Small machine shops and training workshops mill hexagons, squares, splines and bolt circles in short batches. With an ordinary dividing head they must count turns, and a miscount scraps the part. They need a hand-turned indexing head with a three-jaw chuck, for milling and drilling tables, that works with its axis horizontal or vertical. At a chosen common division the operator should not be able to stop in a wrong place. Other angles may take longer.

The head works in coolant and chips, is oiled daily and has no power supply. It stands on tables with 16 mm T-slots (DIN 650) 100 mm apart, under M14 bolts, and lines up with our tailstock. Its rotating face must also take our faceplates: a 120 mm register 16 mm deep, and three M10 bolts on a 190.5 mm circle. The chuck uses our 11 mm square key and accepts ISO 3442 soft jaws for 200 mm chucks.

We make machine-tool accessories. We can grind flat and round surfaces, but not spirals or gear teeth, and one fitter assembles each head.

| Target or limit | Value |
|---|---|
| Yearly volume | 600 |
| Works cost | about €1,200 |
| Divisions | 2, 3, 4, 6, 8, 12, 24 |
| Error of each stop | 1 minute of arc at most |
| Other angles | readable to 10 minutes |
| Centre height | 150 ± 0.05 mm |
| Height over the jaws, axis vertical | 250 mm at most |
| Mass | 55 kg at most |
| Bar passed through | 55 mm |
| Work gripped on its outside | 5 to 80 mm |
| Cutting load at the jaws | 2 kN across the axis, 100 N m about it |
| Free shake at the jaw tips | 0.05 mm at most |
| Hand force | 40 N to index, 150 N to lock |
| Chuck key torque | 60 N m |

## Design

### Twenty-four stops and no counting

The smallest number that 2, 3, 4, 6, 8 and 12 all divide is 24. A worm with hole plates would reach more numbers, but it brings back the counting and adds a costly wheel. I use a plate 176 mm across with 24 notches and one spring plunger.

To block unwanted notches, a 2 mm steel mask lies against the plate. It is 177 mm across, so the plunger's tip rides 0.5 mm above the covered notches and drops only where the mask has a slot. The slots are 12 mm wide and the notches 10 mm at the rim, so the plate alone sets the angle. Six masks give 2 to 12 stops; with none fitted, all 24 are open.

A parallel pin needs clearance in its hole, and that clearance becomes play. The plunger therefore ends in a wedge of 12 degrees included, which seats on both flanks 6 mm deep, clear of the bottom. The play that remains comes from the plunger in its sleeve (0.004 mm at the tip) and the spindle in its bore (0.005 mm): 0.009 / 85 mm is 22 seconds. The plate's 0.003 mm of clearance on the spindle can add 7, the spindle's tilt in its 0.015 mm of end float 8, and each notch is ground within 12, so the sum is 49. At the drawing's limits, the plate's clearance can reach 0.009 mm and its seat lie 0.004 mm off the journal's axis, which makes 74.

For other angles, a dog-point screw holds the plunger out. The spindle's flange carries 360 ticks, and a vernier with twelve parts on 11 degrees reads to 5 minutes.

### Drawing the plunger

A 17-tooth pinion of module 1 draws the plunger by a rack cut in its side. A stroke of 8 mm takes 54 degrees of lever and lifts the tip 1.5 mm clear of the mask. The spring pushes with 81 N seated and 113 N drawn. At the lever that is 113 × 8.5 / 70 = 14 N before friction.

### Holding the spindle square in little height

At the jaw tips, 2 kN acts 156 mm from the middle of the journal, a moment of 312 N m. A long plain journal is the usual answer. Suppose all the height left under the 250 mm limit went into it: 49 mm of bearing length with 0.01 mm of play would still let the tips shake by 2 × 0.01 × 169 / 49 = 0.07 mm. Large rolling bearings would cure that, but they work against the cost aim, and the spindle only turns by hand.

So the journal is short, 120 mm in diameter and 25 mm long, and two wide faces keep the spindle square. The flange bears on the housing's front out to 209 mm. A thrust plate bears on a land at the back out to about 199 mm. Their contact edges lie 204 mm apart across the axis, so the moment becomes 312 / 0.204 = 1.5 kN at each. With 0.015 mm of end float, the tips shake by 2 × (0.015 × 156 / 204 + 0.005) = 0.033 mm.

Spindle and housing are cast iron, running on oil from a ball oiler on top. Less its groove and reliefs, the journal has 18 mm of bearing length: 2,000 / (120 × 18) = 0.9 MPa. The spindle's bore is 62 mm.

### Locking against the cut

The plunger can't take the cut. At 85 mm radius, 100 N m is 1.2 kN, and the 6 degree flank turns that into 124 N of outward push against an 81 N spring, with only friction to help. A screw pressed on the spindle would push it sideways.

Two opposed shoes of ductile iron grip a 104 mm drum instead, and their loads on the spindle cancel. Each rests at one end on an adjusting screw, and an M10 shaft pulls the other ends together. The drum lies midway, so each shoe presses with twice the pull. With friction of 0.1, 100 N m needs 100 / (2 × 0.1 × 2 × 0.052) = 4.8 kN in the shaft. That takes about 0.2 × 4,800 × 0.010 = 9.6 N m, or 134 N at the knob, 72 mm out. The M10 section sees 83 MPa.

The shoes close after 45 degrees of lever. About 35 more should lock them, with the knob still 54 mm above the table when the head lies on its back.

### A chuck with long jaw travel

Gripping 5 to 80 mm asks for 37.5 mm of travel per jaw. A wedge drive at 15 degrees would need 140 mm of axial stroke, more than half the height allowed. A scroll of 8 mm pitch gives 44 mm in a flat disc, and its shallow spiral locks itself.

Three bevel pinions of 10 teeth take the key and drive 81 teeth on the scroll, so 60 N m becomes 486 N m before losses. The jaws are in two parts: masters that stay in the chuck, and reversible top jaws on an ISO 3442 tongue and groove.

The spindle's 119.8 mm spigot leaves 0.1 mm all round in the 120 mm register. Three radial screws push brass studs against it to trim run-out before the M10 bolts are tightened.

### One housing, two ways down

A tilting bracket would add a joint and mass under the cut. The housing has a foot and a flat back instead. Two keys and two bolts hold it either way. On the foot, the bolts reach the T-slots on each side of the keyed one; on the back, keys and bolts share one slot.

### Making 600 a year

Housing, spindle, chuck body, cover, thrust plate and shoes are sand cast, then machined; this volume pays for patterns but not for dies. The castings need draft, fillets and 2 to 3 mm of machining stock. The notched plate, plunger, sleeve, pinions and top jaws are case-hardened and ground where they locate. Since we can't grind a spiral, the scroll is 42CrMo4 and nitrided after cutting, with no quench to distort it. Master jaws get the same treatment. Masks are laser cut, so six patterns need no tooling. Shafts, cap, levers and pins are turned from bar.

Screws, shoe nut, mask dowels, O-ring, ball knob and oilers are bought.

### Building it from both ends

Press in the sleeve and oiler, and hone the sleeve to its plunger and the housing to its journal. Lay in the shoes with nut and springs, then fit the adjusting screws and clamp shaft. Pass the spindle in from the front and screw the notched plate on from behind. Grind the thrust plate's pad to the end float, then fit mask and plate. Add plunger, index shaft, lock screw, spring and cap, then clamp lever, vernier and keys. The chuck is built on the bench, bolted on and trimmed.

### Check against the brief

- **Divisions:** met, all seven.
- **Wrong stops:** not fully barred: the clamp can lock while the plunger rides on the mask. It needs an interlock.
- **Stop error:** 49 seconds worked at the drawn fits, but 74 at their limits, a miss: the plate's bore and seat need closer ones. Then to be tested.
- **Other angles:** met, 5 minutes.
- **Centre height:** met if the bore holds its 0.05 mm position zone from the sole.
- **Height over the jaws:** met, 223 mm.
- **Mass:** met, about 51 kg with the spare masks.
- **Bar:** met, 62 mm at the narrowest bore.
- **Grip range:** met, 4 to 93 mm.
- **Shake:** met with work gripped: 0.033 mm worked, all from the spindle; to be tested. The grip takes up the jaws' play: 60 N m at the key would give 2π × 486 / 0.008 = 382 kN without losses, and a twentieth of that still presses each jaw with 6.4 kN against a 2 kN cut. Empty jaws are looser, with 0.04 mm in their guides and 8 − 3.8 − 3.9 = 0.3 mm between the scroll's thread and their teeth. That misses 0.05 mm; the buyer must say whether the limit covers empty jaws. If so, both the teeth and the guides need closer fits, as the guides' 0.04 mm adds to the spindle's 0.033.
- **Cutting load:** bearing loads are low; stiffness is to be tested, and so are the shoes' 24 × 22 mm crowns, which would see 4,800 × 70 / 2,112 = 159 MPa if the drum touched only there. Common ductile iron yields at 250 MPa, and crowns 13 mm thick would see 4,800 × 70 / 620 = 540 MPa.
- **Hand forces:** 14 N before friction and 134 N; both to be tested.
- **Key torque:** 60 N m puts 6.7 kN on the pinion's teeth; to be tested.
- **Faceplates:** met in size, with a 119.8 × 12 mm spigot and three M10 threads on 190.5 mm. Each plate must be dialled true.
- **Tailstock:** the keys set the direction; the sideways offset is to be measured.
- **Coolant and chips:** not shown. Only the clamp shaft has a seal, so a wet trial must come first.
- **Cost:** not costed; to be priced against €1,200 before release. Plain iron bearings, no worm, and laser-cut masks serve it.

I accept some weak spots. Changing a mask means taking off the thrust plate, from behind. With the axis vertical, the 50 kg head must first come off the table, so the chuck's face has three M10 threads for lifting eyes, between the jaws. In the housing's ears they would sit below the centre of mass, and the head could tip over. One key turn moves the jaws only 1 mm, so full travel takes 45 turns. The released upper shoe still rests on the drum by its weight. Wear in the thrust faces is taken up by regrinding the plate's pad.

design.py (build123d, millimetres) builds the pieces and their assembly, and ends with product, the parts list, where each made piece names the folder of its shop programs. Its other words: bodies: what moves as one, the first standing still; joins: how the copies of a body hold; joints: a tree, each at 0 in the pose drawn; stops: copies that meet at the end of a range; couples: gears, screws, belts and cables; followers: pushed along until they touch; springs: their two ends; order: each copy with the way it comes from, and how far; show: about six seconds of the product at work; stands: false if it is held, hung or bolted down; mounted: what a wall, door or bench holds; beside: lies by the product; carries: the load of its use; yearly: how many are made in a year; spec: the ratings, loads, sizes and flows of such a product; tolerances: datums, sizes and fits that matter, by piece. Part 1 of 2:

FILE: design.py
"""The large pieces are drawn with Z along the spindle, forward from the back face, and Y up.
Plunger and clamp lie square to each other in a frame that is turned by SLOPE about the spindle.
Turned outlines are lists of (radius, z)."""
from math import acos, cos, degrees, hypot, pi, radians, sin, sqrt, tan

from build123d import *


# Screws: pitch, clearance hole, head, hexagon key
SCREWS = {4: (0.7, 4.5, 7, 3), 5: (0.8, 5.5, 8.5, 4), 6: (1, 6.6, 10, 5), 8: (1.25, 9, 13, 6), 10: (1.5, 11, 16, 8)}
EDGE = 0.5
TIGHT = 0.025 / 2  # press fits, on the radius

# Housing
CENTRE, FRONT, SLOPE = 150, 80, 25
STOCK, DRAFT = 3, 1
DRUM_R, CROWN_R, FACE_R = 109.5, 111, 105  # the flange overhangs the thrust face, so that coolant drips clear
EAR_X, EAR_T, EAR_SLOPE, WEB_X = 156, 25, 30, 109
FOOT_W, FOOT_L, FOOT_TOP = 254, 149, -128.5
RIB_X, RIB_W, RIB_TOE, RIB_SLOPE = 62, 24, 132, 33
SLOT_W, SEAT_W = 18, 40  # open slots for the M14 bolts of a T-slot 16, or M16
EAR_SLOT, EAR_SEAT = 135, 22
FOOT_SLOT, FOOT_SEAT = (101, 77), -132  # the bolts reach T-slots at the ISO 299 pitch of 100
FOOT_HOLE, FOOT_HOLE_D = (95, 126), 10
LEDGE_X, LEDGE_W, LEDGE_DEEP, LEDGE_Y = 68, 52, 9, -134.5
WINDOW, WINDOW_Z, CORNER = (50, 34), 77, 6.5
KEY_W, KEY_L, KEY_H, KEY_DEEP = 16, 20, 10, 4  # keys for a DIN 650 T-slot 16
KEY_X, KEY_SEAT, FOOT_KEYS = 112, 3.5, (16, 115)
ROOM_R, ROOM_Z, REAR_R, REAR_Z = 92, 55, 100, 7
OILER_Z, OILER, OILWAY = 67, (8, 10), 5
OIL_RING_R, OIL_RING_W, OIL_DEEP, FEED_D = 80, 8, 1, 4
PLATE_AT, PLATE_ARC, PLATE_Z, PLATE_W, PLATE_T = 122, 26, 44, 14, 0.5

# Spindle and scale
FLANGE_R, NOSE = 106, 99
BORE_R, JOURNAL_R, BRAKE_R, PILOT_R, PILOT_L = 31, 60, 52, 35, 5
JOURNAL_FIT, PILOT_FIT = JOURNAL_R - 0.005, PILOT_R - 0.003  # the housing is honed to the ground journal
RELIEF_W, RELIEF_DEEP = 2, 0.3  # undercuts for the grinding wheel
SPIGOT_R, SPIGOT_L = 59.9, 12
BOLT_R, BOLT_AT = 95.25, 40
TICK_W, TICK_DEEP = 0.3, 0.2
VERNIER_R, VERNIER_T, VERNIER_ARC, VERNIER_SCREW, VERNIER_SHIFT = (106.3, 117.5), 2, 12, (112, 9), 2.5

# Master plate, mask and thrust plate
MASTER_R, MASTER_Z, MASTER_T, MASTER_BOLT_R, MASTER_SEAT = 88, 16, 14, 44, 8.5
NOTCHES, NOTCH_W, NOTCH_FLANK, WEDGE = 24, 10, 7, 6
MASK_SLOTS, SPARE_MASKS = 6, (12, 8, 4, 3, 2)  # with no mask fitted all 24 notches are open
MASK_SLOT_W, MASK_T, MASK_PIN_R, FINGER_D = 12, 2, 70, 14
MASTER_HUB_R, MASTER_HUB_L = 56, MASK_T + 0.2  # the hub centres the mask and seats the thrust plate
MASK_BORE_R, MASK_PIN_HOLE = MASTER_HUB_R + 0.15, 3.97
THRUST_R, THRUST_PAD_R, THRUST_SEAT = REAR_R - 0.2, 80, 9  # the rim runs clear: the two thrust faces hold the spindle square
FLOAT = 0.015  # set at assembly, and again after wear, by grinding the thrust plate's pad to suit
MASK_R = MASTER_R + 0.5  # proud, so that the plunger rides clear of covered notches

# Plunger, cap and index lever
PLUNGER_Z, BOSS_END, CAP_R, CAP_H = 22, 165, 18, 6
PLUNGER_R, PLUNGER_L, TIP_AT, WEDGE_L, RUN_OUT, STROKE = 9, 63, 82, 8, 5, 8
SLEEVE_R, SLEEVE_AT, SLEEVE_L, SLEEVE_STOP_R, SLEEVE_SLOT = 13, 97, 49, 10, (4, 2)
POCKET_D, POCKET_L, CAP_POCKET, CAP_THREAD, CAP_KEY = 9.5, 38, 3, (30, 1.5), 10
CAP_L = BOSS_END - TIP_AT - PLUNGER_L - STROKE
INDEX_TEETH, BACKLASH, TEETH_Z, JOURNAL_Z, SHAFT_R = 17, 0.1, (13, 31), 44, 10  # module 1
SHAFT_AT = (-124, 1 - PLUNGER_R - INDEX_TEETH / 2)
RACK_GAPS = [-SHAFT_AT[0] - TIP_AT + pi * k for k in range(-4, 3)]
HEAD_R, HEAD_END, LEVER_Z, LEVER_R, LEVER_L, LEVER_IN, LEVER_AT = 12.5, 98, 89, 5, 76, 2, 139
LOCK_Z, LOCK_SEAT, LOCK_ROOT_R, DOG_R, DOG_L, LOCK_GAP = 68, 19, 7.8, 2.75, 2.25, 0.25

# Spindle clamp
SHOE_Z, SHOE_T, SHOE_R, SHOE_END, SHOE_GAP, SHOE_EAR, SHOE_SEAT = 42, 22, 76, 82, 4, 24, 21
CLAMP_X, CUP_D, CUP_FLOOR, NUT_SLOT, NUT_SLOT_AT, SOCKET_D = 70, 15, 12, 16.2, 65.5, 10.5
CLAMP_R, CLAMP_BOSS, CLAMP_END, CLAMP_TIP, SEAL_AT, SQUARE = 8, 94, 110, 34, 84, 11
LEAD_IN, LEAD_IN_ANGLE = 2, 20  # for the O-ring, to ISO 3601-2
MOUTH_R = CLAMP_R + LEAD_IN * tan(radians(LEAD_IN_ANGLE))
HUB_R, HUB_T, HANDLE_L, STEM_R, STEM_THREAD = 13, 16, 62, 5, 8.5
# The lever stands released, HANDLE_AT forward of the back face. The shoes close after CLAMP_FREE and grip within 35 degrees more,
# where the knob is still 54 clear of that face.
HANDLE_AT, CLAMP_FREE, CLAMP_SWING = 100, 45, 26.5
CLAMP_LIFT = CLAMP_FREE / 360 * SCREWS[10][0]
SHOE_LIFT = degrees(CLAMP_LIFT / (2 * CLAMP_X))
KNOB_R, KNOB_H, KNOB_HOLE = 12.5, 22.5, 11  # DIN 319
BUSH_T = 5

# Chuck, with z from its back face
CHUCK_R, CHUCK_T, CHUCK_BORE_R, BOLT_SEAT = 105, 76, 31.5, 65
CHUCK_OILER, CHUCK_OILER_R = (16, 20), 71
GUIDE_W, GUIDE_NECK, GUIDE_RIB, GUIDE_FLOOR = 30, 20, (60, 71), 47.5
GUIDE_PLAY, GUIDE_RELIEF = 0.04, 2.6
GUIDE_EDGE = 0.25  # small, so that no chips wedge beside the jaws
BOLT_SINK, PINION_SINK, TRIM_SINK = 17.5, 27, 11
EYE_R, EYE_AT, EYE_L = 90, 80, 18  # M10 threads for lifting eyes
HUB_OUT_R, HUB_Z, WELL_R, WELL_Z = 45, 20, 82, 52
HUB_FIT = HUB_OUT_R - 0.03
RECESS_R, RECESS_Z, COVER_RIM, COVER_RING_R, COVER_BOLT_R, COVER_SLOT = 60, 16, 14, 64, 38.5, 14
COVER_EDGE = 2  # this chamfer keeps the cover's ring clear of the toes of the scroll's teeth
TRIM_AT, TRIM_Z, STUD_R, STUD_L, STUD_HEAD, STUD_HOLE = 50, 7.5, 3, 24.5, (4.1, 2), 7.2
PINION_AT, PINION_Z, PINION_R, PINION_END, KEY_SQUARE, KEY_SOCKET = 60, 27, 12.5, 103, 11, 13
BEVEL_M, BEVEL_ANGLE, PINION_TEETH, CROWN_TEETH, TOE = 2, 30, 10, 81, 65  # stub teeth
HEEL, PITCH_R, ADDENDUM = BEVEL_M * CROWN_TEETH / 2, BEVEL_M * PINION_TEETH / 2, 0.8 * BEVEL_M
CROWN_ROOT = PITCH_R + (pi * BEVEL_M / 4 + BACKLASH / 2) / tan(radians(BEVEL_ANGLE))
ROOT_FILLET = 0.75
STUB_R, SHANK_R, STUB_END, PIN_AT, PIN_R, PIN_L = 4, 6, 38, 93, 2.5, 33
SCROLL_BACK, SCROLL_FLOOR, LEAD, THREAD_W, THREAD_START, THREAD_ARCS = 38, 48, 8, 3.8, 49, 22

# Jaws, with x from the middle of the cross tenon; tongue and groove to ISO 3442, 200 chuck
JAW_AT, JAW_L, JAW_Z, JAW_SCREWS, JAW_FLAT = 66.5, 80, 79, 44.45, 3.5
JAW_STEPS, RISERS, JAW_SEATS = (45, 33, 21), ((-9, 45), (9.5, 60)), (29, 9)
NOSE_GROOVES, RISER_GROOVES, SERRATION = (13, 21, 29, 37), (4, 8), (1.2, 0.7)
TREAD_GROOVES, TREAD_GROOVE_W = (6, 13), 1.5  # across the middle step, from its edge
TONGUE, TENON, KEY_UP, KEY_DOWN, TONGUE_RELIEF = 7.94, 12.68, 3, 4, 12
BASE_L, BASE_TAIL, TOOTH_W, JAW_THREAD = 76, 14, 3.9, 14
JAW_SHUT, JAW_OPEN = JAW_L / 2 - JAW_AT + JAW_FLAT * tan(radians(30)), 20

UP, DOWN = (Align.CENTER, Align.CENTER, Align.MIN), (Align.CENTER, Align.CENTER, Align.MAX)
PARTING = Plane.XY.offset(-STOCK)
SLOPED = Rot(0, 0, SLOPE)
PLUNGER_LINE = SLOPED * Plane((0, 0, PLUNGER_Z), (0, -1, 0), (-1, 0, 0)).location
SHAFT_LINE = SLOPED * Pos(*SHAFT_AT)
LOCK_LINE = SHAFT_LINE * Pos(Z=LOCK_Z) * Rot(X=-90)
CLAMP_LINE = SLOPED * Pos(CLAMP_X, 0, SHOE_Z) * Rot(X=90)
ADJUST_LINES = [SLOPED * Pos(-CLAMP_X, 0, SHOE_Z) * Rot(X=a) for a in (-90, 90)]
ADJUST_SEATS = (84, 78)


def polar(r, angle):
    return r * cos(radians(angle)), r * sin(radians(angle))


def radial(angle, z):
    """A frame whose Z points outward from the spindle's axis, and whose X points forward."""
    return Plane((0, 0, z), (0, 0, 1), (*polar(1, angle), 0)).location


def rod(r, z0, z1, edge=EDGE):
    return [(r - edge, z0), (r, z0 + edge), (r, z1 - edge), (r - edge, z1)]


def bore(r, z0, z1):
    return [(r + EDGE, z0), (r, z0 + EDGE), (r, z1 - EDGE), (r + EDGE, z1)]


def undercut(r, z):
    """The end of a ground diameter at the shoulder z."""
    return [(r, z - RELIEF_W), (r - RELIEF_DEEP, z - RELIEF_W / 2), (r - RELIEF_DEEP, z)]


def turned(outside, inside=None, mode=Mode.ADD):
    inside = inside or [(0, outside[0][1]), (0, outside[-1][1])]
    with BuildSketch(Plane.XZ) as section:
        Polygon(*outside, *inside[::-1], align=None)
    revolve(section.sketch, Axis.Z, mode=mode)


def groove(r, z0, z1):
    turned([(r + 10, z0), (r + 10, z1)], [(r, z0), (r, z1)], Mode.SUBTRACT)


def hole(d, depth):
    Cylinder(d / 2, depth, align=DOWN, mode=Mode.SUBTRACT)


def tapped(d, depth):
    """A blind thread, drilled three pitches deeper."""
    hole(d, depth)
    hole(d - SCREWS[d][0], depth + 3 * SCREWS[d][0])


def screw_seat(d, sunk, through):
    hole(SCREWS[d][2] + 1, sunk)
    hole(SCREWS[d][1], through)


def countersink(d):
    Cone(0, d / 2, d / 2, align=DOWN, mode=Mode.SUBTRACT)


def break_edges(builder):
    """Chamfers the edges that the last cut has left."""
    chamfer(builder.edges(Select.NEW), EDGE)


def tooth_gap(module, teeth, angle, root, tip):
    """One involute tooth gap about +X."""
    base = module * teeth / 2 * cos(radians(angle))
    involute = lambda r: tan(acos(base / r)) - acos(base / r)
    half = lambda r: degrees((pi / 2 + BACKLASH / module) / teeth + involute(r) - involute(module * teeth / 2))
    flank = [polar(r, half(r)) for r in (base, (base + tip) / 2, tip + 0.1)]
    with BuildSketch() as gap:
        with BuildLine():
            ThreePointArc(*flank)
            mirror(about=Plane.XZ)
            ThreePointArc(flank[0], (root, 0), (flank[0][0], -flank[0][1]))
            Line(flank[2], (flank[2][0] + 1, 0))
            Line((flank[2][0] + 1, 0), (flank[2][0], -flank[2][1]))
        make_face()
    return gap.sketch.face()


def lug(x, z, r, y0, y1):
    """A round boss along Y whose flanks run down to the parting."""
    with BuildPart() as boss:
        with BuildSketch(PARTING), Locations((x, (y0 + y1) / 2)):
            Rectangle(2 * r + 2 * (z + STOCK) * tan(radians(2 * DRAFT)), y1 - y0)
        extrude(amount=z + r + STOCK, taper=2 * DRAFT)
        fillet(boss.edges().group_by(Axis.Z)[-1].filter_by(Axis.Y), r - EDGE)
        fillet([e for e in boss.edges() if e.center().Z > 0 and abs(e.center().Y - (y0 + y1) / 2) > 1], 3)
    return boss.part


def blend(builder, shape, radius):
    """Adds a shape to a casting, with a fillet where they meet."""
    add(shape)
    fillet([e for e in builder.edges(Select.NEW) if e.center().Z > 0 and abs(e.center().Z - FRONT - STOCK) > 0.01], radius)


def housing_casting():
    high = FRONT + 2 * STOCK
    with BuildPart() as foot:
        with BuildSketch(PARTING), Locations((0, FOOT_TOP)):
            Rectangle(FOOT_W, 27, align=(Align.CENTER, Align.MAX))
        extrude(amount=FOOT_L + STOCK, taper=DRAFT)
        fillet(foot.edges().group_by(Axis.Z)[-1].filter_by(Axis.Y), 10)
        fillet([e for e in foot.faces().sort_by(Axis.Y)[-1].edges() if e.center().Z > 0], 3)
    with BuildPart() as ribs:
        with BuildSketch(PARTING), Locations((RIB_X, -105)):
            Rectangle(RIB_W, 70)
        extrude(amount=FOOT_L, taper=DRAFT)
        split(bisect_by=Plane((0, -130, RIB_TOE), z_dir=(0, *polar(-1, RIB_SLOPE))))
        fillet(ribs.faces().sort_by(Axis.Z)[-1].edges().sort_by(SortBy.LENGTH)[-2:], 5)
        mirror(about=Plane.YZ)
    with BuildPart() as bosses:  # for the plunger and the index shaft
        with BuildSketch(PARTING), Locations(SHAFT_LINE * Pos(12, 0)):
            SlotCenterToCenter(24, 41)
        extrude(amount=high, taper=DRAFT)
        blend(bosses, Rot(Z=SLOPE + 90) * lug(0, PLUNGER_Z, 21, 90, BOSS_END + STOCK), 6)
    with BuildPart() as pad:  # for the vernier
        with BuildSketch(PARTING) as plan:
            Circle(VERNIER_R[1] + 2)
            Polygon((0, 0), *[polar(150, SLOPE + s * (VERNIER_ARC + 2)) for s in (-1, 1)], align=None, mode=Mode.INTERSECT)
            fillet(plan.vertices().sort_by(Axis.X)[1:], 5)
        extrude(amount=high, taper=DRAFT)
    with BuildPart() as casting:
        with BuildSketch(Plane.XZ) as section:  # drum and back plate
            Polygon((0, -STOCK), (200, -STOCK), (200, EAR_T), (DRUM_R, EAR_T), (DRUM_R - 1, FRONT + STOCK), (0, FRONT + STOCK), align=None)
            fillet(section.vertices().sort_by_distance((DRUM_R, EAR_T, 0))[0], 10)
        revolve(axis=Axis.Z)
        with BuildSketch(PARTING) as plan:  # ears and web
            peak, fall = CROWN_R / cos(radians(EAR_SLOPE)), tan(radians(EAR_SLOPE))
            side = [(EAR_X, peak - EAR_X * fall), (EAR_X, EAR_X * fall - peak), (WEB_X, WEB_X * fall - peak), (WEB_X, -140)]
            Polygon((0, peak), *[(-x, y) for x, y in side], *side[::-1], align=None)
            fillet(plan.vertices().sort_by(Axis.Y)[-1], CROWN_R)
            fillet([v for v in plan.vertices() if abs(v.X) > 100 and v.Y > -100], 10)
        extrude(amount=high + 4, taper=DRAFT, mode=Mode.INTERSECT)
        flanks = [f for f in casting.faces() if f.bounding_box().min.Z < 0 < f.bounding_box().max.Z]
        fillet([e for f in flanks for e in f.edges() if e.bounding_box().min.Z > EAR_T - 1 and e.center().Y > -138], 4)
        blend(casting, foot.part, 5)
        blend(casting, ribs.part, 4)
        turned([(DRUM_R + 3, FRONT - 4), (DRUM_R + 4, FRONT + 10)], [(FACE_R + 4, FRONT - 4), (FACE_R - 10, FRONT + 10)], Mode.SUBTRACT)  # chamfer of the drum
        blend(casting, SLOPED * lug(-CLAMP_X, SHOE_Z, 12, 50, 95), 8)
        blend(casting, SLOPED * lug(CLAMP_X, SHOE_Z, 14, -CLAMP_BOSS - STOCK, -50), 5)
        blend(casting, bosses.part, 5)
        blend(casting, pad.part, 4)
    return casting.part


def housing_room():
    # The cored room for shoes and plates; its draft leads the journal's spent oil to the rear thrust face
    with BuildPart() as room:
        turned([(ROOM_R, -STOCK), (ROOM_R - 2, ROOM_Z)])
        fillet(room.edges().sort_by(Axis.Z)[-1], 5)
        turned([(JOURNAL_R - STOCK, ROOM_Z), (JOURNAL_R - STOCK - 1, FRONT + STOCK)])
    return room.part


def make_housing():
    sole, boss_end = Plane((0, -CENTRE, 0), (1, 0, 0), (0, -1, 0)), Plane(PLUNGER_LINE).offset(BOSS_END)
    with BuildPart() as housing:
        add(housing_casting())
        add(housing_room(), mode=Mode.SUBTRACT)
        with BuildSketch(Plane.XY.offset(FRONT)):  # front face, between the ribs
            Circle(DRUM_R + 3)
            Rectangle(2 * EAR_X, 180)
        extrude(amount=10, mode=Mode.SUBTRACT)
        break_edges(housing)
        for width, ear, foot in ((SLOT_W, -10, -CENTRE - 10), (SEAT_W, EAR_SEAT, FOOT_SEAT)):  # bolt slots and their seats
            with BuildSketch(Plane.XY.offset(ear)), GridLocations(2 * EAR_SLOT + 30, 0, 2, 1):
                SlotCenterToCenter(30, width)
            extrude(amount=40, mode=Mode.SUBTRACT)
            break_edges(housing)
            with BuildSketch(sole.offset(-CENTRE - foot)), Locations((0, FOOT_SLOT[1])), GridLocations(2 * FOOT_SLOT[0] + 30, 0, 2, 1):
                SlotCenterToCenter(30, width)
            extrude(amount=-35, mode=Mode.SUBTRACT)
            break_edges(housing)
        with BuildSketch(sole.offset(-CENTRE - LEDGE_Y)), Locations((0, FOOT_L)), GridLocations(2 * LEDGE_X, 0, 2, 1):
            RectangleRounded(LEDGE_W, 2 * LEDGE_DEEP, CORNER)  # ledges for strap clamps
        extrude(amount=-10, mode=Mode.SUBTRACT)
        break_edges(housing)
        with BuildSketch(sole):
            with Locations((0, WINDOW_Z)):
                RectangleRounded(*WINDOW, CORNER)
            with Locations((0, FOOT_HOLE[1])), GridLocations(2 * FOOT_HOLE[0], 0, 2, 1):
                Circle(FOOT_HOLE_D / 2)
        extrude(amount=25, both=True, mode=Mode.SUBTRACT)
        break_edges(housing)
        with Locations(sole.offset(-KEY_DEEP)):
            Box(KEY_W, 2 * FOOT_L + 2, 20, align=UP, mode=Mode.SUBTRACT)
            break_edges(housing)
            with Locations([(0, z) for z in FOOT_KEYS]):
                tapped(6, 10)
        split(bisect_by=Plane.XY)
        split(bisect_by=sole, keep=Keep.BOTTOM)
        Box(2 * EAR_X, KEY_W, 2 * KEY_DEEP, mode=Mode.SUBTRACT)
        chamfer([e for e in housing.edges(Select.NEW).group_by(Axis.Z)[-1] if abs(e.center().X) > KEY_X], EDGE)
        with Locations(Pos(Z=KEY_DEEP) * Rot(X=180)), GridLocations(2 * KEY_X, 0, 2, 1):
            tapped(6, 10)
        turned([(REAR_R, 0), (REAR_R, REAR_Z), (JOURNAL_R, REAR_Z), *bore(JOURNAL_R, ROOM_Z, FRONT)[2:]], mode=Mode.SUBTRACT)
        with Locations(boss_end):
            Box(50, 60, 10, align=UP, mode=Mode.SUBTRACT)
            hole(CAP_THREAD[0], CAP_L + 3)
            hole(CAP_THREAD[0] - CAP_THREAD[1], BOSS_END - SLEEVE_AT - SLEEVE_L)
            hole(2 * SLEEVE_R, BOSS_END - SLEEVE_AT)  # the sleeve is pressed down to this shoulder
            hole(2 * SLEEVE_STOP_R, BOSS_END - MASTER_R)
        with Locations(SHAFT_LINE * Pos(Z=FRONT)):
            hole(2 * SHAFT_R, FRONT - TEETH_Z[0] + 2)
        with Locations(LOCK_LINE * Pos(Z=LOCK_SEAT)):
            Cylinder(7.5, 6, align=UP, mode=Mode.SUBTRACT)
            hole(8, LOCK_SEAT)
        with Locations(CLAMP_LINE * Pos(Z=CLAMP_BOSS)):
            Cylinder(CLAMP_R + 2, 6, align=UP, mode=Mode.SUBTRACT)
            hole(2 * CLAMP_R, 54)
            cone = Cone(CLAMP_R, MOUTH_R, LEAD_IN, align=DOWN, mode=Mode.SUBTRACT)
        lead_in = housing.faces().filter_by(GeomType.CONE).sort_by_distance(cone.center())[0]
        fillet(lead_in.edges().filter_by(GeomType.LINE, reverse=True), EDGE)
        for line, seat in zip(ADJUST_LINES, ADJUST_SEATS):
            with Locations(line * Pos(Z=seat)):
                Cylinder(6, 65, align=UP, mode=Mode.SUBTRACT)
                hole(10, seat - 48)
        with Locations(radial(90, OILER_Z) * Pos(Z=DRUM_R)):
            hole(OILER[0], OILER[1] + 1)
            hole(OILWAY, DRUM_R - BRAKE_R)
        with BuildSketch(Plane.XY.offset(FRONT)):  # oil ring of the thrust face, fed from the oilway
            Circle(OIL_RING_R + OIL_RING_W / 2)
            Circle(OIL_RING_R - OIL_RING_W / 2, mode=Mode.SUBTRACT)
        extrude(amount=-OIL_DEEP, mode=Mode.SUBTRACT)
        with Locations((0, OIL_RING_R, FRONT)):
            hole(FEED_D, FRONT - OILER_Z)
        with Locations([(*p, FRONT) for p in VERNIER_HOLES]):
            tapped(4, 8)
        chamfer([e for e in housing.edges() if any(face.contains(e.center(), 0.001) for face in (Plane.XY, sole, boss_end))], EDGE)
    return housing.part


def make_name_plate():
    with BuildPart() as plate:
        with BuildSketch(Plane.XZ), Locations((DRUM_R, 0)):
            Rectangle(PLATE_T, PLATE_W, align=Align.MIN)
        revolve(axis=Axis.Z, revolution_arc=PLATE_ARC)
    return plate.part


def make_key():
    with BuildPart() as key:
        Box(KEY_L, KEY_W - 0.02, KEY_H, align=UP)
        chamfer(key.edges().filter_by(Axis.Z), 1)
        with Locations((0, 0, KEY_H)):
            screw_seat(6, KEY_H - KEY_SEAT, KEY_H)
    return key.part


SHOULDER = MASTER_Z + MASTER_T
PILOT = rod(PILOT_FIT, SHOULDER - PILOT_L, SHOULDER)[:2]
BRAKE = [*rod(BRAKE_R - 0.01, SHOULDER, ROOM_Z, 1)[:2], (BRAKE_R - 0.01, ROOM_Z), *rod(JOURNAL_FIT, ROOM_Z, FRONT, 1)[:2]]
SPINDLE_REAR = [*PILOT, *undercut(PILOT_FIT, SHOULDER), *BRAKE, *undercut(JOURNAL_FIT, FRONT), (FLANGE_R, FRONT)]
OIL_GROOVE = (JOURNAL_R - OIL_DEEP, OILER_Z - FEED_D / 2, OILER_Z + FEED_D / 2)
SPINDLE_NOSE = [(FLANGE_R, NOSE - EDGE), (FLANGE_R - EDGE, NOSE), (SPIGOT_R, NOSE), (SPIGOT_R, NOSE + SPIGOT_L - EDGE), (SPIGOT_R - EDGE, NOSE + SPIGOT_L)]
TICK_LENGTHS = [10 if angle % 10 == 0 else 8 if angle % 5 == 0 else 6 for angle in range(360)]


def make_spindle():
    with BuildPart() as spindle:
        turned(SPINDLE_REAR + SPINDLE_NOSE, bore(BORE_R, SHOULDER - PILOT_L, NOSE + SPIGOT_L))
        groove(*OIL_GROOVE)
        with Locations((0, 0, NOSE)), PolarLocations(BOLT_R, 3, BOLT_AT):
            hole(10, NOSE - FRONT)
        with PolarLocations(MASTER_BOLT_R, 6, SLOPE), Locations(Pos(Z=SHOULDER) * Rot(X=180)):
            tapped(8, 17)
        for long in set(TICK_LENGTHS):  # a tick for each degree
            with BuildSketch(Plane.XY.offset(FRONT)), Locations([Rot(Z=a) * Pos(FLANGE_R, 0) for a in range(360) if TICK_LENGTHS[a] == long]):
                Polygon((-TICK_DEEP, 0), (TICK_DEEP, -TICK_W), (TICK_DEEP, TICK_W), align=None)
            extrude(amount=long, mode=Mode.SUBTRACT)
    return spindle.part


VERNIER_HOLES = [polar(VERNIER_SCREW[0], SLOPE + s * VERNIER_SCREW[1]) for s in (-1, 1)]
VERNIER_TICKS = [(SLOPE - 5 + k * 11 / 12, 4 if k % 3 else 6) for k in range(13)]  # twelve parts on 11 degrees read to 5 minutes


def make_vernier():
    with BuildPart() as vernier:
        with BuildSketch() as plan:
            Circle(VERNIER_R[1])
            Circle(VERNIER_R[0], mode=Mode.SUBTRACT)
            Polygon((0, 0), *[polar(150, SLOPE + s * VERNIER_ARC) for s in (-1, 1)], align=None, mode=Mode.INTERSECT)
            fillet(plan.vertices(), 2)
            for s in (-1, 1):  # slots, to set the zero with the plunger seated
                with PolarLocations(VERNIER_SCREW[0], 1, SLOPE + s * VERNIER_SCREW[1]):
                    SlotCenterToCenter(VERNIER_SHIFT, SCREWS[4][1], rotation=90, mode=Mode.SUBTRACT)
        extrude(amount=VERNIER_T)
        with BuildSketch(Plane.XY.offset(VERNIER_T)):
            for angle, long in VERNIER_TICKS:
                with PolarLocations(VERNIER_R[0], 1, angle):
                    Rectangle(2 * long, 0.2)
        extrude(amount=-0.3, mode=Mode.SUBTRACT)
    return vernier.part


def flank(x):
    """Half the width of notch and wedge, x from the spindle's axis."""
    return NOTCH_W / 2 - (MASTER_R - x) * tan(radians(WEDGE))


MASTER = [*rod(MASTER_HUB_R, -MASTER_HUB_L, 0)[:2], (MASTER_HUB_R, 0), *rod(MASTER_R, 0, MASTER_T)]


def make_master_plate():
    # The notches are ground from the bore, each within 12 seconds of arc of its place.
    inner, outer, through = MASTER_R - NOTCH_FLANK, MASTER_R + 1, MASTER_HUB_L + MASTER_T
    with BuildPart() as plate:
        turned(MASTER, bore(PILOT_R, -MASTER_HUB_L, MASTER_T))
        with BuildSketch(mode=Mode.PRIVATE) as notch:
            with BuildLine():
                sides = Polyline((inner, -flank(inner)), (outer, -flank(outer)), (outer, flank(outer)), (inner, flank(inner)))
                TangentArc(sides @ 1, sides @ 0, tangent=sides % 1)
            make_face()
        with BuildSketch(), PolarLocations(0, NOTCHES):
            add(notch.sketch)
        extrude(amount=MASTER_T, mode=Mode.SUBTRACT)
        with Locations(Pos(Z=-MASTER_HUB_L) * Rot(X=180)):
            with PolarLocations(MASTER_BOLT_R, 6):
                screw_seat(8, MASTER_HUB_L + MASTER_SEAT, through)
            with PolarLocations(MASTER_BOLT_R, 3, 90):
                hole(5, through)
            with Locations((MASK_PIN_R, 0)):
                hole(4.2, through)
    return plate.part


def make_mask(slots=MASK_SLOTS):
    with BuildPart() as mask:
        with BuildSketch():
            Circle(MASK_R)
            Circle(MASK_BORE_R, mode=Mode.SUBTRACT)
            with PolarLocations(MASTER_R, slots):
                RectangleRounded(2 * NOTCH_FLANK + 2, MASK_SLOT_W, 1, mode=Mode.SUBTRACT)
            with PolarLocations(MASK_PIN_R, 2, 90):
                Circle(FINGER_D / 2, mode=Mode.SUBTRACT)
            with Locations((MASK_PIN_R, 0)):
                Circle(MASK_PIN_HOLE / 2, mode=Mode.SUBTRACT)  # tight on the dowel
        extrude(amount=MASK_T)
    return mask.part


PAD_Z, LAND_Z, THRUST_PILOT = MASTER_Z - MASTER_HUB_L, REAR_Z - FLOAT, PILOT_R - 0.02
THRUST = [*rod(THRUST_R, 1, LAND_Z), (THRUST_PAD_R, LAND_Z), (THRUST_PAD_R, PAD_Z), (THRUST_PILOT, PAD_Z), *rod(THRUST_PILOT, PAD_Z, PAD_Z + PILOT_L, 1)[2:]]


def make_thrust_plate():
    with BuildPart() as plate:
        turned(THRUST, bore(BORE_R, 1, PAD_Z + PILOT_L))
        with Locations(Rot(X=180)), PolarLocations(MASTER_BOLT_R, 3, 90):
            screw_seat(5, THRUST_SEAT, PAD_Z)
    return plate.part


SLEEVE = [(SLEEVE_R - EDGE, 0), (SLEEVE_R + TIGHT, 1.5), *rod(SLEEVE_R + TIGHT, 0, SLEEVE_L)[2:]]
SLEEVE_WINDOW = (-SHAFT_AT[1], 0, -SHAFT_AT[0] - SLEEVE_AT)


def make_sleeve():
    with BuildPart() as sleeve:
        turned(SLEEVE, bore(PLUNGER_R, 0, SLEEVE_L))
        with Locations(SLEEVE_WINDOW):
            Cylinder(SHAFT_R, 40, rotation=(90, 0, 0), mode=Mode.SUBTRACT)
        with Locations((0, 0, SLEEVE_L)):  # the press mandrel's key holds this slot, and so the window, in line with the index shaft
            Box(SLEEVE_SLOT[0], 40, SLEEVE_SLOT[1], align=DOWN, mode=Mode.SUBTRACT)
    return sleeve.part


PLUNGER_FIT = PLUNGER_R - 0.005 / 2  # the sleeve is honed to the plunger once it is pressed in
PLUNGER = rod(PLUNGER_FIT, 0, PLUNGER_L)


def make_plunger():
    with BuildPart() as plunger:
        turned(PLUNGER)
        with BuildSketch(Plane.XZ):
            with BuildLine():
                side = Line((flank(TIP_AT - 1), -1), (flank(TIP_AT + WEDGE_L), WEDGE_L))
                sweep_out = JernArc(side @ 1, side % 1, RUN_OUT, WEDGE - 90)
                Polyline(sweep_out @ 1, ((sweep_out @ 1).X, -1), side @ 0)
            make_face()
            mirror(about=Plane.YZ)
            with Locations([(PLUNGER_R - 1, z) for z in RACK_GAPS]):
                half = lambda x: pi / 4 + BACKLASH / 2 + x * tan(radians(20))
                Polygon((-1.25, -half(-1.25)), (1.2, -half(1.2)), (1.2, half(1.2)), (-1.25, half(-1.25)), align=None)
        extrude(amount=PLUNGER_R, both=True, mode=Mode.SUBTRACT)
        with Locations((0, 0, PLUNGER_L)):
            hole(POCKET_D, POCKET_L)
    return plunger.part


PLUNGER_SPRING = dict(wire=1.4, outer=9, active_coils=22, free_length=69, fitted_length=POCKET_L + STROKE + CAP_POCKET)
SHOE_SPRING = dict(wire=1.4, outer=14, active_coils=6, free_length=32, fitted_length=2 * CUP_FLOOR)


def make_spring(wire, outer, fitted_length, **_):
    with BuildPart() as spring:
        Cylinder(outer / 2, fitted_length, align=UP)
        Hole(outer / 2 - wire)
    return spring.part


def make_plunger_spring():
    return make_spring(**PLUNGER_SPRING)


def make_shoe_spring():
    return make_spring(**SHOE_SPRING)


CAP_NECK = (CAP_THREAD[0] / 2 - 1.2, 3)
CAP = [(CAP_NECK[0], -CAP_L), (CAP_THREAD[0] / 2, 1.2 - CAP_L), (CAP_THREAD[0] / 2, -CAP_NECK[1]), (CAP_NECK[0], -CAP_NECK[1]), (CAP_NECK[0], 0),
       (CAP_R - EDGE, 0), (CAP_R, EDGE), (CAP_R, CAP_H - 1.5), (CAP_R - 1.5, CAP_H)]


def make_cap():
    with BuildPart() as cap:
        turned(CAP)
        with BuildSketch():
            RegularPolygon(CAP_KEY / 2 + 0.05, 6, major_radius=False)
        extrude(amount=CAP_H, mode=Mode.SUBTRACT)
        hole(CAP_KEY + 0.1, 2)
        with Locations(Pos(Z=-CAP_L) * Rot(X=180)):
            hole(POCKET_D, CAP_POCKET)
    return cap.part


PINION_TIP_R, PINION_ROOT_R, LEVER_THREAD = INDEX_TEETH / 2 + 1, INDEX_TEETH / 2 - 1.25, HEAD_R + LEVER_IN + 2.5
INDEX_SHAFT = [*rod(PINION_TIP_R, *TEETH_Z)[:2], (PINION_TIP_R, JOURNAL_Z), (SHAFT_R - 0.02, JOURNAL_Z + EDGE), (SHAFT_R - 0.02, FRONT),
               *rod(HEAD_R, FRONT, HEAD_END)[:2], *rod(HEAD_R, FRONT, HEAD_END, 1.5)[2:]]
INDEX_GROOVES = [(7, TEETH_Z[1], JOURNAL_Z), (LOCK_ROOT_R, LOCK_Z - DOG_R - 0.15, LOCK_Z + DOG_R + 0.15)]


def make_index_shaft():
    """Its X lies along the lever."""
    with BuildPart() as shaft:
        turned(INDEX_SHAFT)
        for sizes in INDEX_GROOVES:
            groove(*sizes)
        with BuildSketch(Plane.XY.offset(TEETH_Z[0])), PolarLocations(0, INDEX_TEETH, SLOPE + 90 - LEVER_AT + 180 / INDEX_TEETH):
            add(tooth_gap(1, INDEX_TEETH, 20, PINION_ROOT_R, PINION_TIP_R))
        extrude(amount=TEETH_Z[1] - TEETH_Z[0], mode=Mode.SUBTRACT)
        with Locations(radial(0, LEVER_Z) * Pos(Z=HEAD_R)):
            tapped(2 * LEVER_R, LEVER_THREAD)
    return shaft.part


LEVER = rod(LEVER_R, -LEVER_IN, LEVER_L, 1)  # its inner end is threaded M10 and set with thread lock


def make_index_lever():
    with BuildPart() as lever:
        turned(LEVER)
    return lever.part


def shoe_casting():
    with BuildPart() as shoe:
        with BuildSketch(Plane.XY.offset(-SHOE_T / 2)) as plan:
            Circle(SHOE_R)
            Rectangle(2 * SHOE_END, 2 * SHOE_EAR)
            Circle(BRAKE_R - 2, mode=Mode.SUBTRACT)
            split(bisect_by=Plane.ZX.offset(SHOE_GAP))
            fillet(plan.vertices().group_by(Axis.Y)[-1], 3)
        extrude(amount=SHOE_T + 2, taper=DRAFT)
    return shoe.part


def make_shoe():
    with BuildPart() as shoe:
        add(shoe_casting())
        split(bisect_by=Plane.XY.offset(SHOE_T / 2), keep=Keep.BOTTOM)
        Cylinder(BRAKE_R, SHOE_T, mode=Mode.SUBTRACT)
        with BuildSketch(Plane.XZ.offset(-SHOE_SEAT)):
            SlotCenterPoint((SHOE_END, 0), (NUT_SLOT_AT, 0), NUT_SLOT)  # keeps the nut from turning
            with Locations((-CLAMP_X, 0)):
                Circle(SOCKET_D / 2)
        extrude(amount=-SHOE_R, mode=Mode.SUBTRACT)
        with Locations(Pos(Y=CUP_FLOOR) * Rot(X=-90)), GridLocations(2 * CLAMP_X, 0, 2, 1):
            hole(CUP_D, CUP_FLOOR)
        with Locations(Pos(CLAMP_X, SHOE_SEAT) * Rot(X=-90)):
            hole(SCREWS[10][1], SHOE_SEAT)
    return shoe.part


SQUARE_END = CLAMP_END + HUB_T - EDGE
CLAMP_SHAFT = [(4, -CLAMP_TIP), (5, 1 - CLAMP_TIP), (5, SHOE_SEAT), *rod(CLAMP_R - 0.1, SHOE_SEAT, CLAMP_END)[:2],
               (CLAMP_R - 0.1, CLAMP_END - EDGE), (CLAMP_R - 0.8, CLAMP_END), *rod(CLAMP_R - 0.8, CLAMP_END, SQUARE_END)[2:]]
SEAL_GROOVE = (6.35, SEAL_AT - 1.35, SEAL_AT + 1.35)


def make_clamp_shaft():
    with BuildPart() as shaft:
        turned(CLAMP_SHAFT)
        groove(*SEAL_GROOVE)
        with BuildSketch(Plane.XY.offset(CLAMP_END)):
            Circle(CLAMP_R)
            Rectangle(SQUARE - 0.05, SQUARE - 0.05, mode=Mode.SUBTRACT)
        extrude(amount=HUB_T, mode=Mode.SUBTRACT)
        with Locations((0, 0, SQUARE_END)):
            tapped(6, 12)
    return shaft.part


STEM = [(STEM_R, sqrt(HUB_R**2 - STEM_R**2)), *rod(STEM_R, 0, HANDLE_L)[2:], (3, HANDLE_L), *rod(3, 0, HANDLE_L + STEM_THREAD)[2:]]
STEM_RELIEF = (2.3, HANDLE_L, HANDLE_L + 2)


def make_clamp_lever():
    with BuildPart() as lever:
        Sphere(HUB_R)
        turned([(STEM_R, 0), *STEM[1:]])
        groove(*STEM_RELIEF)
        Box(3 * HUB_R, HUB_T, 3 * HANDLE_L, mode=Mode.INTERSECT)
        Box(SQUARE, HUB_T, SQUARE, mode=Mode.SUBTRACT)
    return lever.part


def make_ball_knob():
    with BuildPart() as knob:
        with Locations((0, 0, KNOB_H - KNOB_R)):
            Sphere(KNOB_R)
        split(bisect_by=Plane.XY)
        Cylinder(3, KNOB_HOLE, align=UP, mode=Mode.SUBTRACT)
    return knob.part


BUSH = rod(10, 0, BUSH_T)
BUSH_BORE = [(3.3, 0), (3.3, BUSH_T - 3.42), (6.72, BUSH_T)]  # countersunk for ISO 10642 M6


def make_lever_bush():
    with BuildPart() as bush:
        turned(BUSH, BUSH_BORE)
    return bush.part


PINION_LINES = [radial(PINION_AT + 120 * k, PINION_Z) for k in range(3)]
TRIM_LINES = [radial(TRIM_AT + 120 * k, TRIM_Z) for k in range(3)]
PIN_PLACES = [Rot(Z=PINION_AT + 120 * k) * Pos(PIN_AT, PINION_R) for k in range(3)]


def make_chuck_body():
    with BuildPart() as body:
        turned([(HUB_OUT_R - EDGE, HUB_Z), (HUB_FIT, HUB_Z + EDGE), (HUB_FIT, WELL_Z), (WELL_R, WELL_Z), (WELL_R, EDGE), (WELL_R + EDGE, 0),
                *rod(CHUCK_R, 0, CHUCK_T)], bore(CHUCK_BORE_R, HUB_Z, CHUCK_T))
        with BuildSketch(*[Plane.YZ.rotated((0, 0, 120 * k)) for k in range(3)]):  # jaw guides
            with Locations((0, GUIDE_FLOOR)):
                Rectangle(GUIDE_W, CHUCK_T, align=(Align.CENTER, Align.MIN))
            with Locations((0, sum(GUIDE_RIB) / 2)):  # the ribs, with an undercut at each root
                Rectangle(GUIDE_W + 2 * RELIEF_DEEP, GUIDE_RIB[1] - GUIDE_RIB[0] + 2 * GUIDE_RELIEF)
                with GridLocations(GUIDE_W, 0, 2, 1):
                    Rectangle(GUIDE_W - GUIDE_NECK, GUIDE_RIB[1] - GUIDE_RIB[0], mode=Mode.SUBTRACT)
        extrude(amount=CHUCK_R, mode=Mode.SUBTRACT)
        # The guides' edges are broken in the face and at the rim.
        lips = [e for e in body.edges().filter_by(GeomType.LINE) if round(e.center().Z, 2) in (GUIDE_RIB[1], CHUCK_T) and not e.is_interior]
        at_rim = lambda e: hypot(e.center().X, e.center().Y) > CHUCK_R - GUIDE_EDGE / 2
        chamfer(lips + [e for e in body.edges() if at_rim(e) and round(e.center().Z, 2) in (GUIDE_FLOOR, *GUIDE_RIB)], GUIDE_EDGE)
        chamfer([e for e in body.edges().filter_by(Axis.Z) if at_rim(e) and e.center().Z > GUIDE_FLOOR], GUIDE_EDGE)
        with Locations((0, 0, CHUCK_T)):
            with PolarLocations(BOLT_R, 3, BOLT_AT):
                screw_seat(10, CHUCK_T - BOLT_SEAT, CHUCK_T)
                countersink(BOLT_SINK)
            with PolarLocations(EYE_R, 3, EYE_AT):
                tapped(10, EYE_L)
                countersink(TRIM_SINK)
            with Locations((-CHUCK_OILER_R, 0)):
                hole(CHUCK_OILER[0], CHUCK_OILER[1] + EDGE)
                hole(OILWAY, CHUCK_T - WELL_Z)
        with Locations(PINION_LINES), Locations((0, 0, CHUCK_R)):
            hole(2 * PINION_R, CHUCK_R - TOE)
            hole(2 * STUB_R, CHUCK_R - STUB_END + 1)
            countersink(PINION_SINK)
        with Locations(TRIM_LINES), Locations((0, 0, CHUCK_R)):
            hole(10, CHUCK_R - TOE)
            countersink(TRIM_SINK)
        with Locations(PIN_PLACES), Locations(Rot(X=180)):
            hole(6, 11)
            hole(2 * PIN_R, PIN_L + 5)
        with Locations(Pos(Z=HUB_Z) * Rot(X=180)), PolarLocations(COVER_BOLT_R, 3):
            tapped(6, 12)
    return body.part


COVER = [(RECESS_R + EDGE, EDGE), *rod(WELL_R - 0.05, EDGE, COVER_RIM), (COVER_RING_R, COVER_RIM), *rod(COVER_RING_R, COVER_RIM, SCROLL_BACK - 0.05, COVER_EDGE)[2:]]
COVER_FRONT = [(CHUCK_BORE_R, HUB_Z), (HUB_OUT_R + EDGE, HUB_Z), (HUB_OUT_R + EDGE, SCROLL_BACK - 0.05)]
COVER_BACK = [(RECESS_R, 2 * EDGE), (RECESS_R, RECESS_Z), (CHUCK_BORE_R, RECESS_Z)]


def make_cover():
    with BuildPart() as cover:
        turned(COVER, COVER_BACK + COVER_FRONT)
        with Locations((0, 0, PINION_Z - COVER_SLOT / 2)), PolarLocations(RECESS_R, 3, PINION_AT):
            Box(40, COVER_SLOT, 20, align=UP, mode=Mode.SUBTRACT)
        with Locations((0, 0, HUB_Z)), PolarLocations(COVER_BOLT_R, 3):
            hole(SCREWS[6][1], HUB_Z)
        with Locations(TRIM_LINES), Locations((0, 0, WELL_R)):
            hole(STUD_HOLE, 30)
    return cover.part


def spiral_arc(k):
    """Centre and radius of the scroll's k-th arc; six arcs about the corners of a hexagon make a turn."""
    return Vector(polar(LEAD / 6, 60 * k + 120)), THREAD_START + k * LEAD / 6


def spiral(k, offset):
    centre, r = spiral_arc(k)
    return [centre + polar(r + offset, 60 * k + a) for a in (0, 30, 60)]


crown_tip = lambda r: PINION_Z + (PITCH_R - ADDENDUM) * r / HEEL
SCROLL_TOP = WELL_Z - 0.05
SCROLL = [(TOE - 1, SCROLL_BACK), (TOE + 1, crown_tip(TOE + 1)), (HEEL, crown_tip(HEEL)), (HEEL, SCROLL_FLOOR)]


def make_scroll():
    with BuildPart() as scroll:
        turned(SCROLL, [*bore(HUB_OUT_R, SCROLL_BACK, SCROLL_FLOOR)[:2], (HUB_OUT_R, SCROLL_FLOOR)])
        with BuildSketch(Plane.XY.offset(SCROLL_FLOOR)):
            with BuildLine():
                for k in range(THREAD_ARCS):
                    ThreePointArc(*spiral(k, -THREAD_W / 2))
                    ThreePointArc(*spiral(k, THREAD_W / 2))
                for k in (0, THREAD_ARCS):
                    Line(spiral(k, -THREAD_W / 2)[0], spiral(k, THREAD_W / 2)[0])
            make_face()
        extrude(amount=SCROLL_TOP - SCROLL_FLOOR, dir=(0, 0, 1))
        root = Plane((0, 0, PINION_Z), (0, 1, 0), (HEEL, 0, CROWN_ROOT)).offset(TOE - 5)  # the gaps run to the cones' apex
        with BuildSketch(*[Rot(Z=PINION_AT + 360 * k / CROWN_TEETH) * root.location for k in range(CROWN_TEETH)]) as gap:
            Polygon((0, 0), polar(6, 270 - BEVEL_ANGLE), polar(6, 270 + BEVEL_ANGLE), align=None)
            fillet(gap.vertices().sort_by(Axis.Y)[-1], ROOT_FILLET)
        extrude(amount=HEEL - TOE + 8, mode=Mode.SUBTRACT)
    return scroll.part


pinion_tip = lambda z: (PITCH_R + ADDENDUM) * z / HEEL
PINION = [*rod(STUB_R - 0.02, STUB_END, TOE)[:2], (STUB_R - 0.02, HUB_OUT_R + 1), (SHANK_R, HUB_OUT_R + 3), (SHANK_R, TOE),
          (pinion_tip(TOE), TOE), (pinion_tip(HEEL), HEEL), (pinion_tip(HEEL), HEEL + 3), *rod(PINION_R - 0.02, HEEL + 3, PINION_END)]
PINION_GROOVES = [(7.5, HEEL, HEEL + 3), (PINION_R - PIN_R - 0.1, PIN_AT - PIN_R - 0.05, PIN_AT + PIN_R + 0.05)]


def heel_gap():
    return tooth_gap(BEVEL_M, PINION_TEETH, BEVEL_ANGLE, PITCH_R - 1.1 * BEVEL_M, PITCH_R + ADDENDUM)


def make_pinion():
    gap = Pos(Z=HEEL) * heel_gap()
    with BuildPart() as pinion:
        turned(PINION)
        for sizes in PINION_GROOVES:
            groove(*sizes)
        cone = loft([scale(gap, z / HEEL, about=(0, 0, 0), mode=Mode.PRIVATE) for z in (TOE - 1, HEEL + 1)], mode=Mode.PRIVATE)
        with PolarLocations(0, PINION_TEETH, 180 / PINION_TEETH):
            add(cone, mode=Mode.SUBTRACT)
        with Locations((0, 0, PINION_END)):  # for an 11 mm square chuck key
            Box(KEY_SQUARE + 0.1, KEY_SQUARE + 0.1, KEY_SOCKET, align=DOWN, mode=Mode.SUBTRACT)
            hole(KEY_SQUARE + 0.5, KEY_SOCKET + 2)
    return pinion.part


PIN = [(2.4, 0), (3, 0.6), (3, 7.4), (PIN_R - 0.05, 8), *rod(PIN_R - 0.05, 0, PIN_L)[2:]]
PIN_SLOT = (1, 1.5)


def make_retaining_pin():
    with BuildPart() as pin:
        turned(PIN)
        Box(10, *PIN_SLOT, align=UP, mode=Mode.SUBTRACT)
    return pin.part


STUD_NECK = STUD_L - STUD_HEAD[1]  # the head can't pass the cover, so the stud stays in when the chuck is off
STUD = [*rod(STUD_R, 0, STUD_L)[:2], (STUD_R, STUD_NECK), (STUD_HEAD[0], STUD_NECK), *rod(STUD_HEAD[0], 0, STUD_L)[2:]]


def make_trim_stud():
    with BuildPart() as stud:
        turned(STUD)
    return stud.part


def jaw_outline(length, width, tail):
    """A jaw seen from the front: a nose of 120 degrees with a gripping flat, and a tail whose flat is twice tail wide."""
    back = lambda flat: length / 2 - (width / 2 - flat) * tan(radians(30))
    side = [(length / 2, tail), (back(tail), width / 2), (-back(JAW_FLAT), width / 2), (-length / 2, JAW_FLAT)]
    return side + [(x, -y) for x, y in side[::-1]]


TOOTH_ARCS, TOOTH_SHIFT = (WELL_R, HUB_OUT_R), LEAD / 2 / pi  # flatter than the spiral inside, rounder outside


def jaw_teeth(n):
    """Where the teeth of jaw n stand; each jaw's are a third of the lead further out."""
    first = THREAD_START + LEAD * (n / 3 + 5 / 12) - JAW_AT
    return [x for k in range(-3, 9) if -28 < (x := first + k * LEAD) < BASE_L / 2 - TOOTH_W / 2]


def make_master_jaw(n):
    # Each is ground to suit its own guide.
    under = WELL_Z + 0.2 - JAW_Z
    with BuildPart() as jaw:
        with BuildSketch():
            Polygon(*jaw_outline(BASE_L, GUIDE_W - GUIDE_PLAY, BASE_TAIL), align=None)
        extrude(amount=SCROLL_FLOOR + 0.2 - JAW_Z)
        with BuildSketch(Plane.XY.offset(under)):
            Rectangle(BASE_L + 2, GUIDE_W + 2)
            for x in jaw_teeth(n):
                with BuildSketch(mode=Mode.PRIVATE) as tooth:
                    with Locations((x, 0)):
                        Rectangle(LEAD, GUIDE_W + 1)
                    for s, r, mode in zip((-1, 1), TOOTH_ARCS, (Mode.SUBTRACT, Mode.INTERSECT)):
                        with Locations((x + s * TOOTH_W / 2 - r, TOOTH_SHIFT)):
                            Circle(r, mode=mode)
                add(tooth.sketch, mode=Mode.SUBTRACT)
        extrude(amount=-LEAD, mode=Mode.SUBTRACT)
        with Locations((0, 0, sum(GUIDE_RIB) / 2 - JAW_Z)), GridLocations(0, GUIDE_W, 1, 2):
            Box(BASE_L, GUIDE_W - GUIDE_NECK + 0.6, GUIDE_RIB[1] - GUIDE_RIB[0] + GUIDE_PLAY, mode=Mode.SUBTRACT)
        with BuildSketch():
            Polygon(*jaw_outline(BASE_L, GUIDE_W, BASE_TAIL), align=None)
            Rectangle(BASE_L, TONGUE - 0.02, mode=Mode.INTERSECT)
            with GridLocations(JAW_SCREWS, 0, 2, 1):
                Rectangle(TONGUE_RELIEF, GUIDE_W, mode=Mode.SUBTRACT)
        extrude(amount=KEY_UP)
        Box(TENON, GUIDE_W, 2 * KEY_DOWN, mode=Mode.SUBTRACT)
        with GridLocations(JAW_SCREWS, 0, 2, 1):
            tapped(10, JAW_THREAD)
    return jaw.part


def make_top_jaw():
    # The gripping faces are ground from tenon and groove; their last skim in the assembled chuck is left out
    wide, deep = SERRATION
    with BuildPart() as jaw:
        with BuildSketch():
            Polygon(*jaw_outline(JAW_L, GUIDE_W, JAW_FLAT), align=None)
        extrude(amount=JAW_STEPS[0])
        for (x, r), floor in zip(RISERS, JAW_STEPS[1:]):  # steps, with serrated risers that grip in a bore
            for z, high, radius in ((floor, 30, r), *[(floor + g - wide / 2, wide, r - deep) for g in RISER_GROOVES]):
                with BuildSketch(Plane.XY.offset(z)):
                    with Locations((x + 25, 0)):
                        Rectangle(60, GUIDE_W + 2)
                    with Locations((x - r, 0)):
                        Circle(radius, mode=Mode.SUBTRACT)
                extrude(amount=high, mode=Mode.SUBTRACT)
        x, r = RISERS[1]
        with BuildSketch(Plane.XY.offset(JAW_STEPS[1])), Locations((x - r, 0)):
            for g in TREAD_GROOVES:
                Circle(r - g + TREAD_GROOVE_W / 2)
                Circle(r - g - TREAD_GROOVE_W / 2, mode=Mode.SUBTRACT)
        extrude(amount=-deep, mode=Mode.SUBTRACT)
        with Locations(*[(-JAW_L / 2, 0, z) for z in NOSE_GROOVES]):
            Box(4 * deep, GUIDE_W, wide, mode=Mode.SUBTRACT)
        Box(TENON - 0.02, GUIDE_W, KEY_UP, align=DOWN)
        Box(JAW_L, TONGUE, 2 * KEY_DOWN, mode=Mode.SUBTRACT)
        for s, seat in zip((-1, 1), JAW_SEATS):
            with Locations((s * JAW_SCREWS / 2, 0, JAW_STEPS[0])):
                screw_seat(10, JAW_STEPS[0] - seat, JAW_STEPS[0])
    return jaw.part


def socket_screw(outline, key, depth):
    with BuildPart() as screw:
        turned(outline)
        with BuildSketch(Plane.XY.offset(outline[-1][1])):
            RegularPolygon(key / 2, 6, major_radius=False)
        extrude(amount=-depth, mode=Mode.SUBTRACT)
    return screw.part


def make_cap_screw(d, length, dog=0):
    _, _, head, key = SCREWS[d]
    tip = [(DOG_R, -length), (DOG_R, dog - length), (d / 2, dog + 1 - length)] if dog else rod(d / 2, -length, 0, 0.6)[:2]
    return socket_screw([*tip, (d / 2, 0), (head / 2, 0), (head / 2, 0.9 * d), (head / 2 - 0.09 * d, d)], key, 0.55 * d)


def make_set_screw(d, length):
    return socket_screw([*rod(d / 2, -length, 0, 0.6)[:2], (d / 2, 0)], d / 2, 0.6 * d)


def make_button_screw(length):
    return socket_screw([*rod(3, -length, 0, 0.6)[:2], (3, 0), (5.25, 0), (5.25, 0.5), (4.75, 1.3), (2.1, 3.3)], 4, 2)


def make_countersunk_screw(length):
    return socket_screw([*rod(3, -length, 0, 0.6)[:2], (3, -3.72), (6.72, 0)], 4, 2.6)


def make_nut():
    with BuildPart() as nut:
        with BuildSketch():
            RegularPolygon(8, 6, major_radius=False)
            Circle(5, mode=Mode.SUBTRACT)
        extrude(amount=8.4)
    return nut.part


def make_dowel():
    with BuildPart() as dowel:
        turned(rod(2, 0, 8, 0.4))
    return dowel.part


def make_o_ring():
    with BuildPart() as ring:
        Torus(7.25, 1)
    return ring.part


def make_oiler(d, length):
    with BuildPart() as oiler:
        turned(rod(d / 2 + TIGHT, -length, 0))
        hole(d / 2, d / 8)
        with Locations((0, 0, -d / 4)):
            Sphere(d / 5)
    return oiler.part

HEAD = Pos(Z=CENTRE) * Rot(X=90)
CHUCK = HEAD * Pos(Z=NOSE)
PLATES = HEAD * SLOPED
PLUNGER_WAY, CLAMP_WAY = HEAD * PLUNGER_LINE, HEAD * CLAMP_LINE
INDEXER = HEAD * SHAFT_LINE * Rot(Z=LEVER_AT - SLOPE)
HANDLE = CLAMP_WAY * Pos(Z=CLAMP_LIFT) * Rot(Z=HANDLE_AT)
HUB = HANDLE * Plane((0, 0, CLAMP_END + HUB_T / 2), (0, 1, 0), (1, 0, 0)).location
JAWS = [CHUCK * Rot(Z=120 * k) * Pos(JAW_AT, 0, JAW_Z) for k in range(3)]
KEYS = [HEAD * Pos(s * KEY_X, 0, KEY_DEEP) * Rot(X=180) for s in (-1, 1)]  # they move to the foot for horizontal work
SPRING_AT = TIP_AT + PLUNGER_L - POCKET_L
SPARES = [Rot(Z=60) * Pos(170 + 18 * k, 0, MASK_T * k) for k in range(len(SPARE_MASKS))]

if __name__ == "__main__":
    shoe, shoe_spring, key, pinion, pin, stud, top_jaw = make_shoe(), make_shoe_spring(), make_key(), make_pinion(), make_retaining_pin(), make_trim_stud(), make_top_jaw()
    assembly = Compound(children=[
        HEAD * make_housing(),  # Housing-1
        HEAD * Rot(Z=PLATE_AT) * Pos(DRUM_R, 0, EAR_T) * Rot(Y=-DRAFT) * Pos(-DRUM_R, 0, PLATE_Z - EAR_T) * Rot(Z=-PLATE_ARC / 2) * make_name_plate(),  # Name plate-1
        HEAD * radial(90, OILER_Z) * Pos(Z=DRUM_R - 1) * make_oiler(*OILER),  # Oiler-1
        *[place * key for place in KEYS],  # Key
        *[place * Pos(Z=KEY_SEAT) * make_cap_screw(6, 12) for place in KEYS],  # Key screw
        HEAD * Pos(Z=FRONT) * make_vernier(),  # Vernier-1
        *[HEAD * Pos(*p, FRONT + VERNIER_T) * make_cap_screw(4, 8) for p in VERNIER_HOLES],  # Vernier screw
        HEAD * make_spindle(),  # Spindle-1
        PLATES * Pos(Z=MASTER_Z) * make_master_plate(),  # Master plate-1
        *[PLATES * Pos(Z=MASTER_Z + MASTER_SEAT) * Rot(X=180) * p * make_cap_screw(8, 20) for p in PolarLocations(MASTER_BOLT_R, 6)],  # Master screw
        PLATES * Pos(Z=MASTER_Z - MASK_T) * make_mask(),  # Mask-1
        PLATES * Pos(MASK_PIN_R, 0, MASTER_Z - MASK_T) * make_dowel(),  # Mask pin-1
        PLATES * make_thrust_plate(),  # Thrust plate-1
        *[PLATES * Pos(Z=THRUST_SEAT) * Rot(X=180) * p * make_cap_screw(5, 12) for p in PolarLocations(MASTER_BOLT_R, 3, 90)],  # Thrust screw
        PLUNGER_WAY * Pos(Z=SLEEVE_AT) * make_sleeve(),  # Sleeve-1
        PLUNGER_WAY * Pos(Z=TIP_AT) * make_plunger(),  # Plunger-1
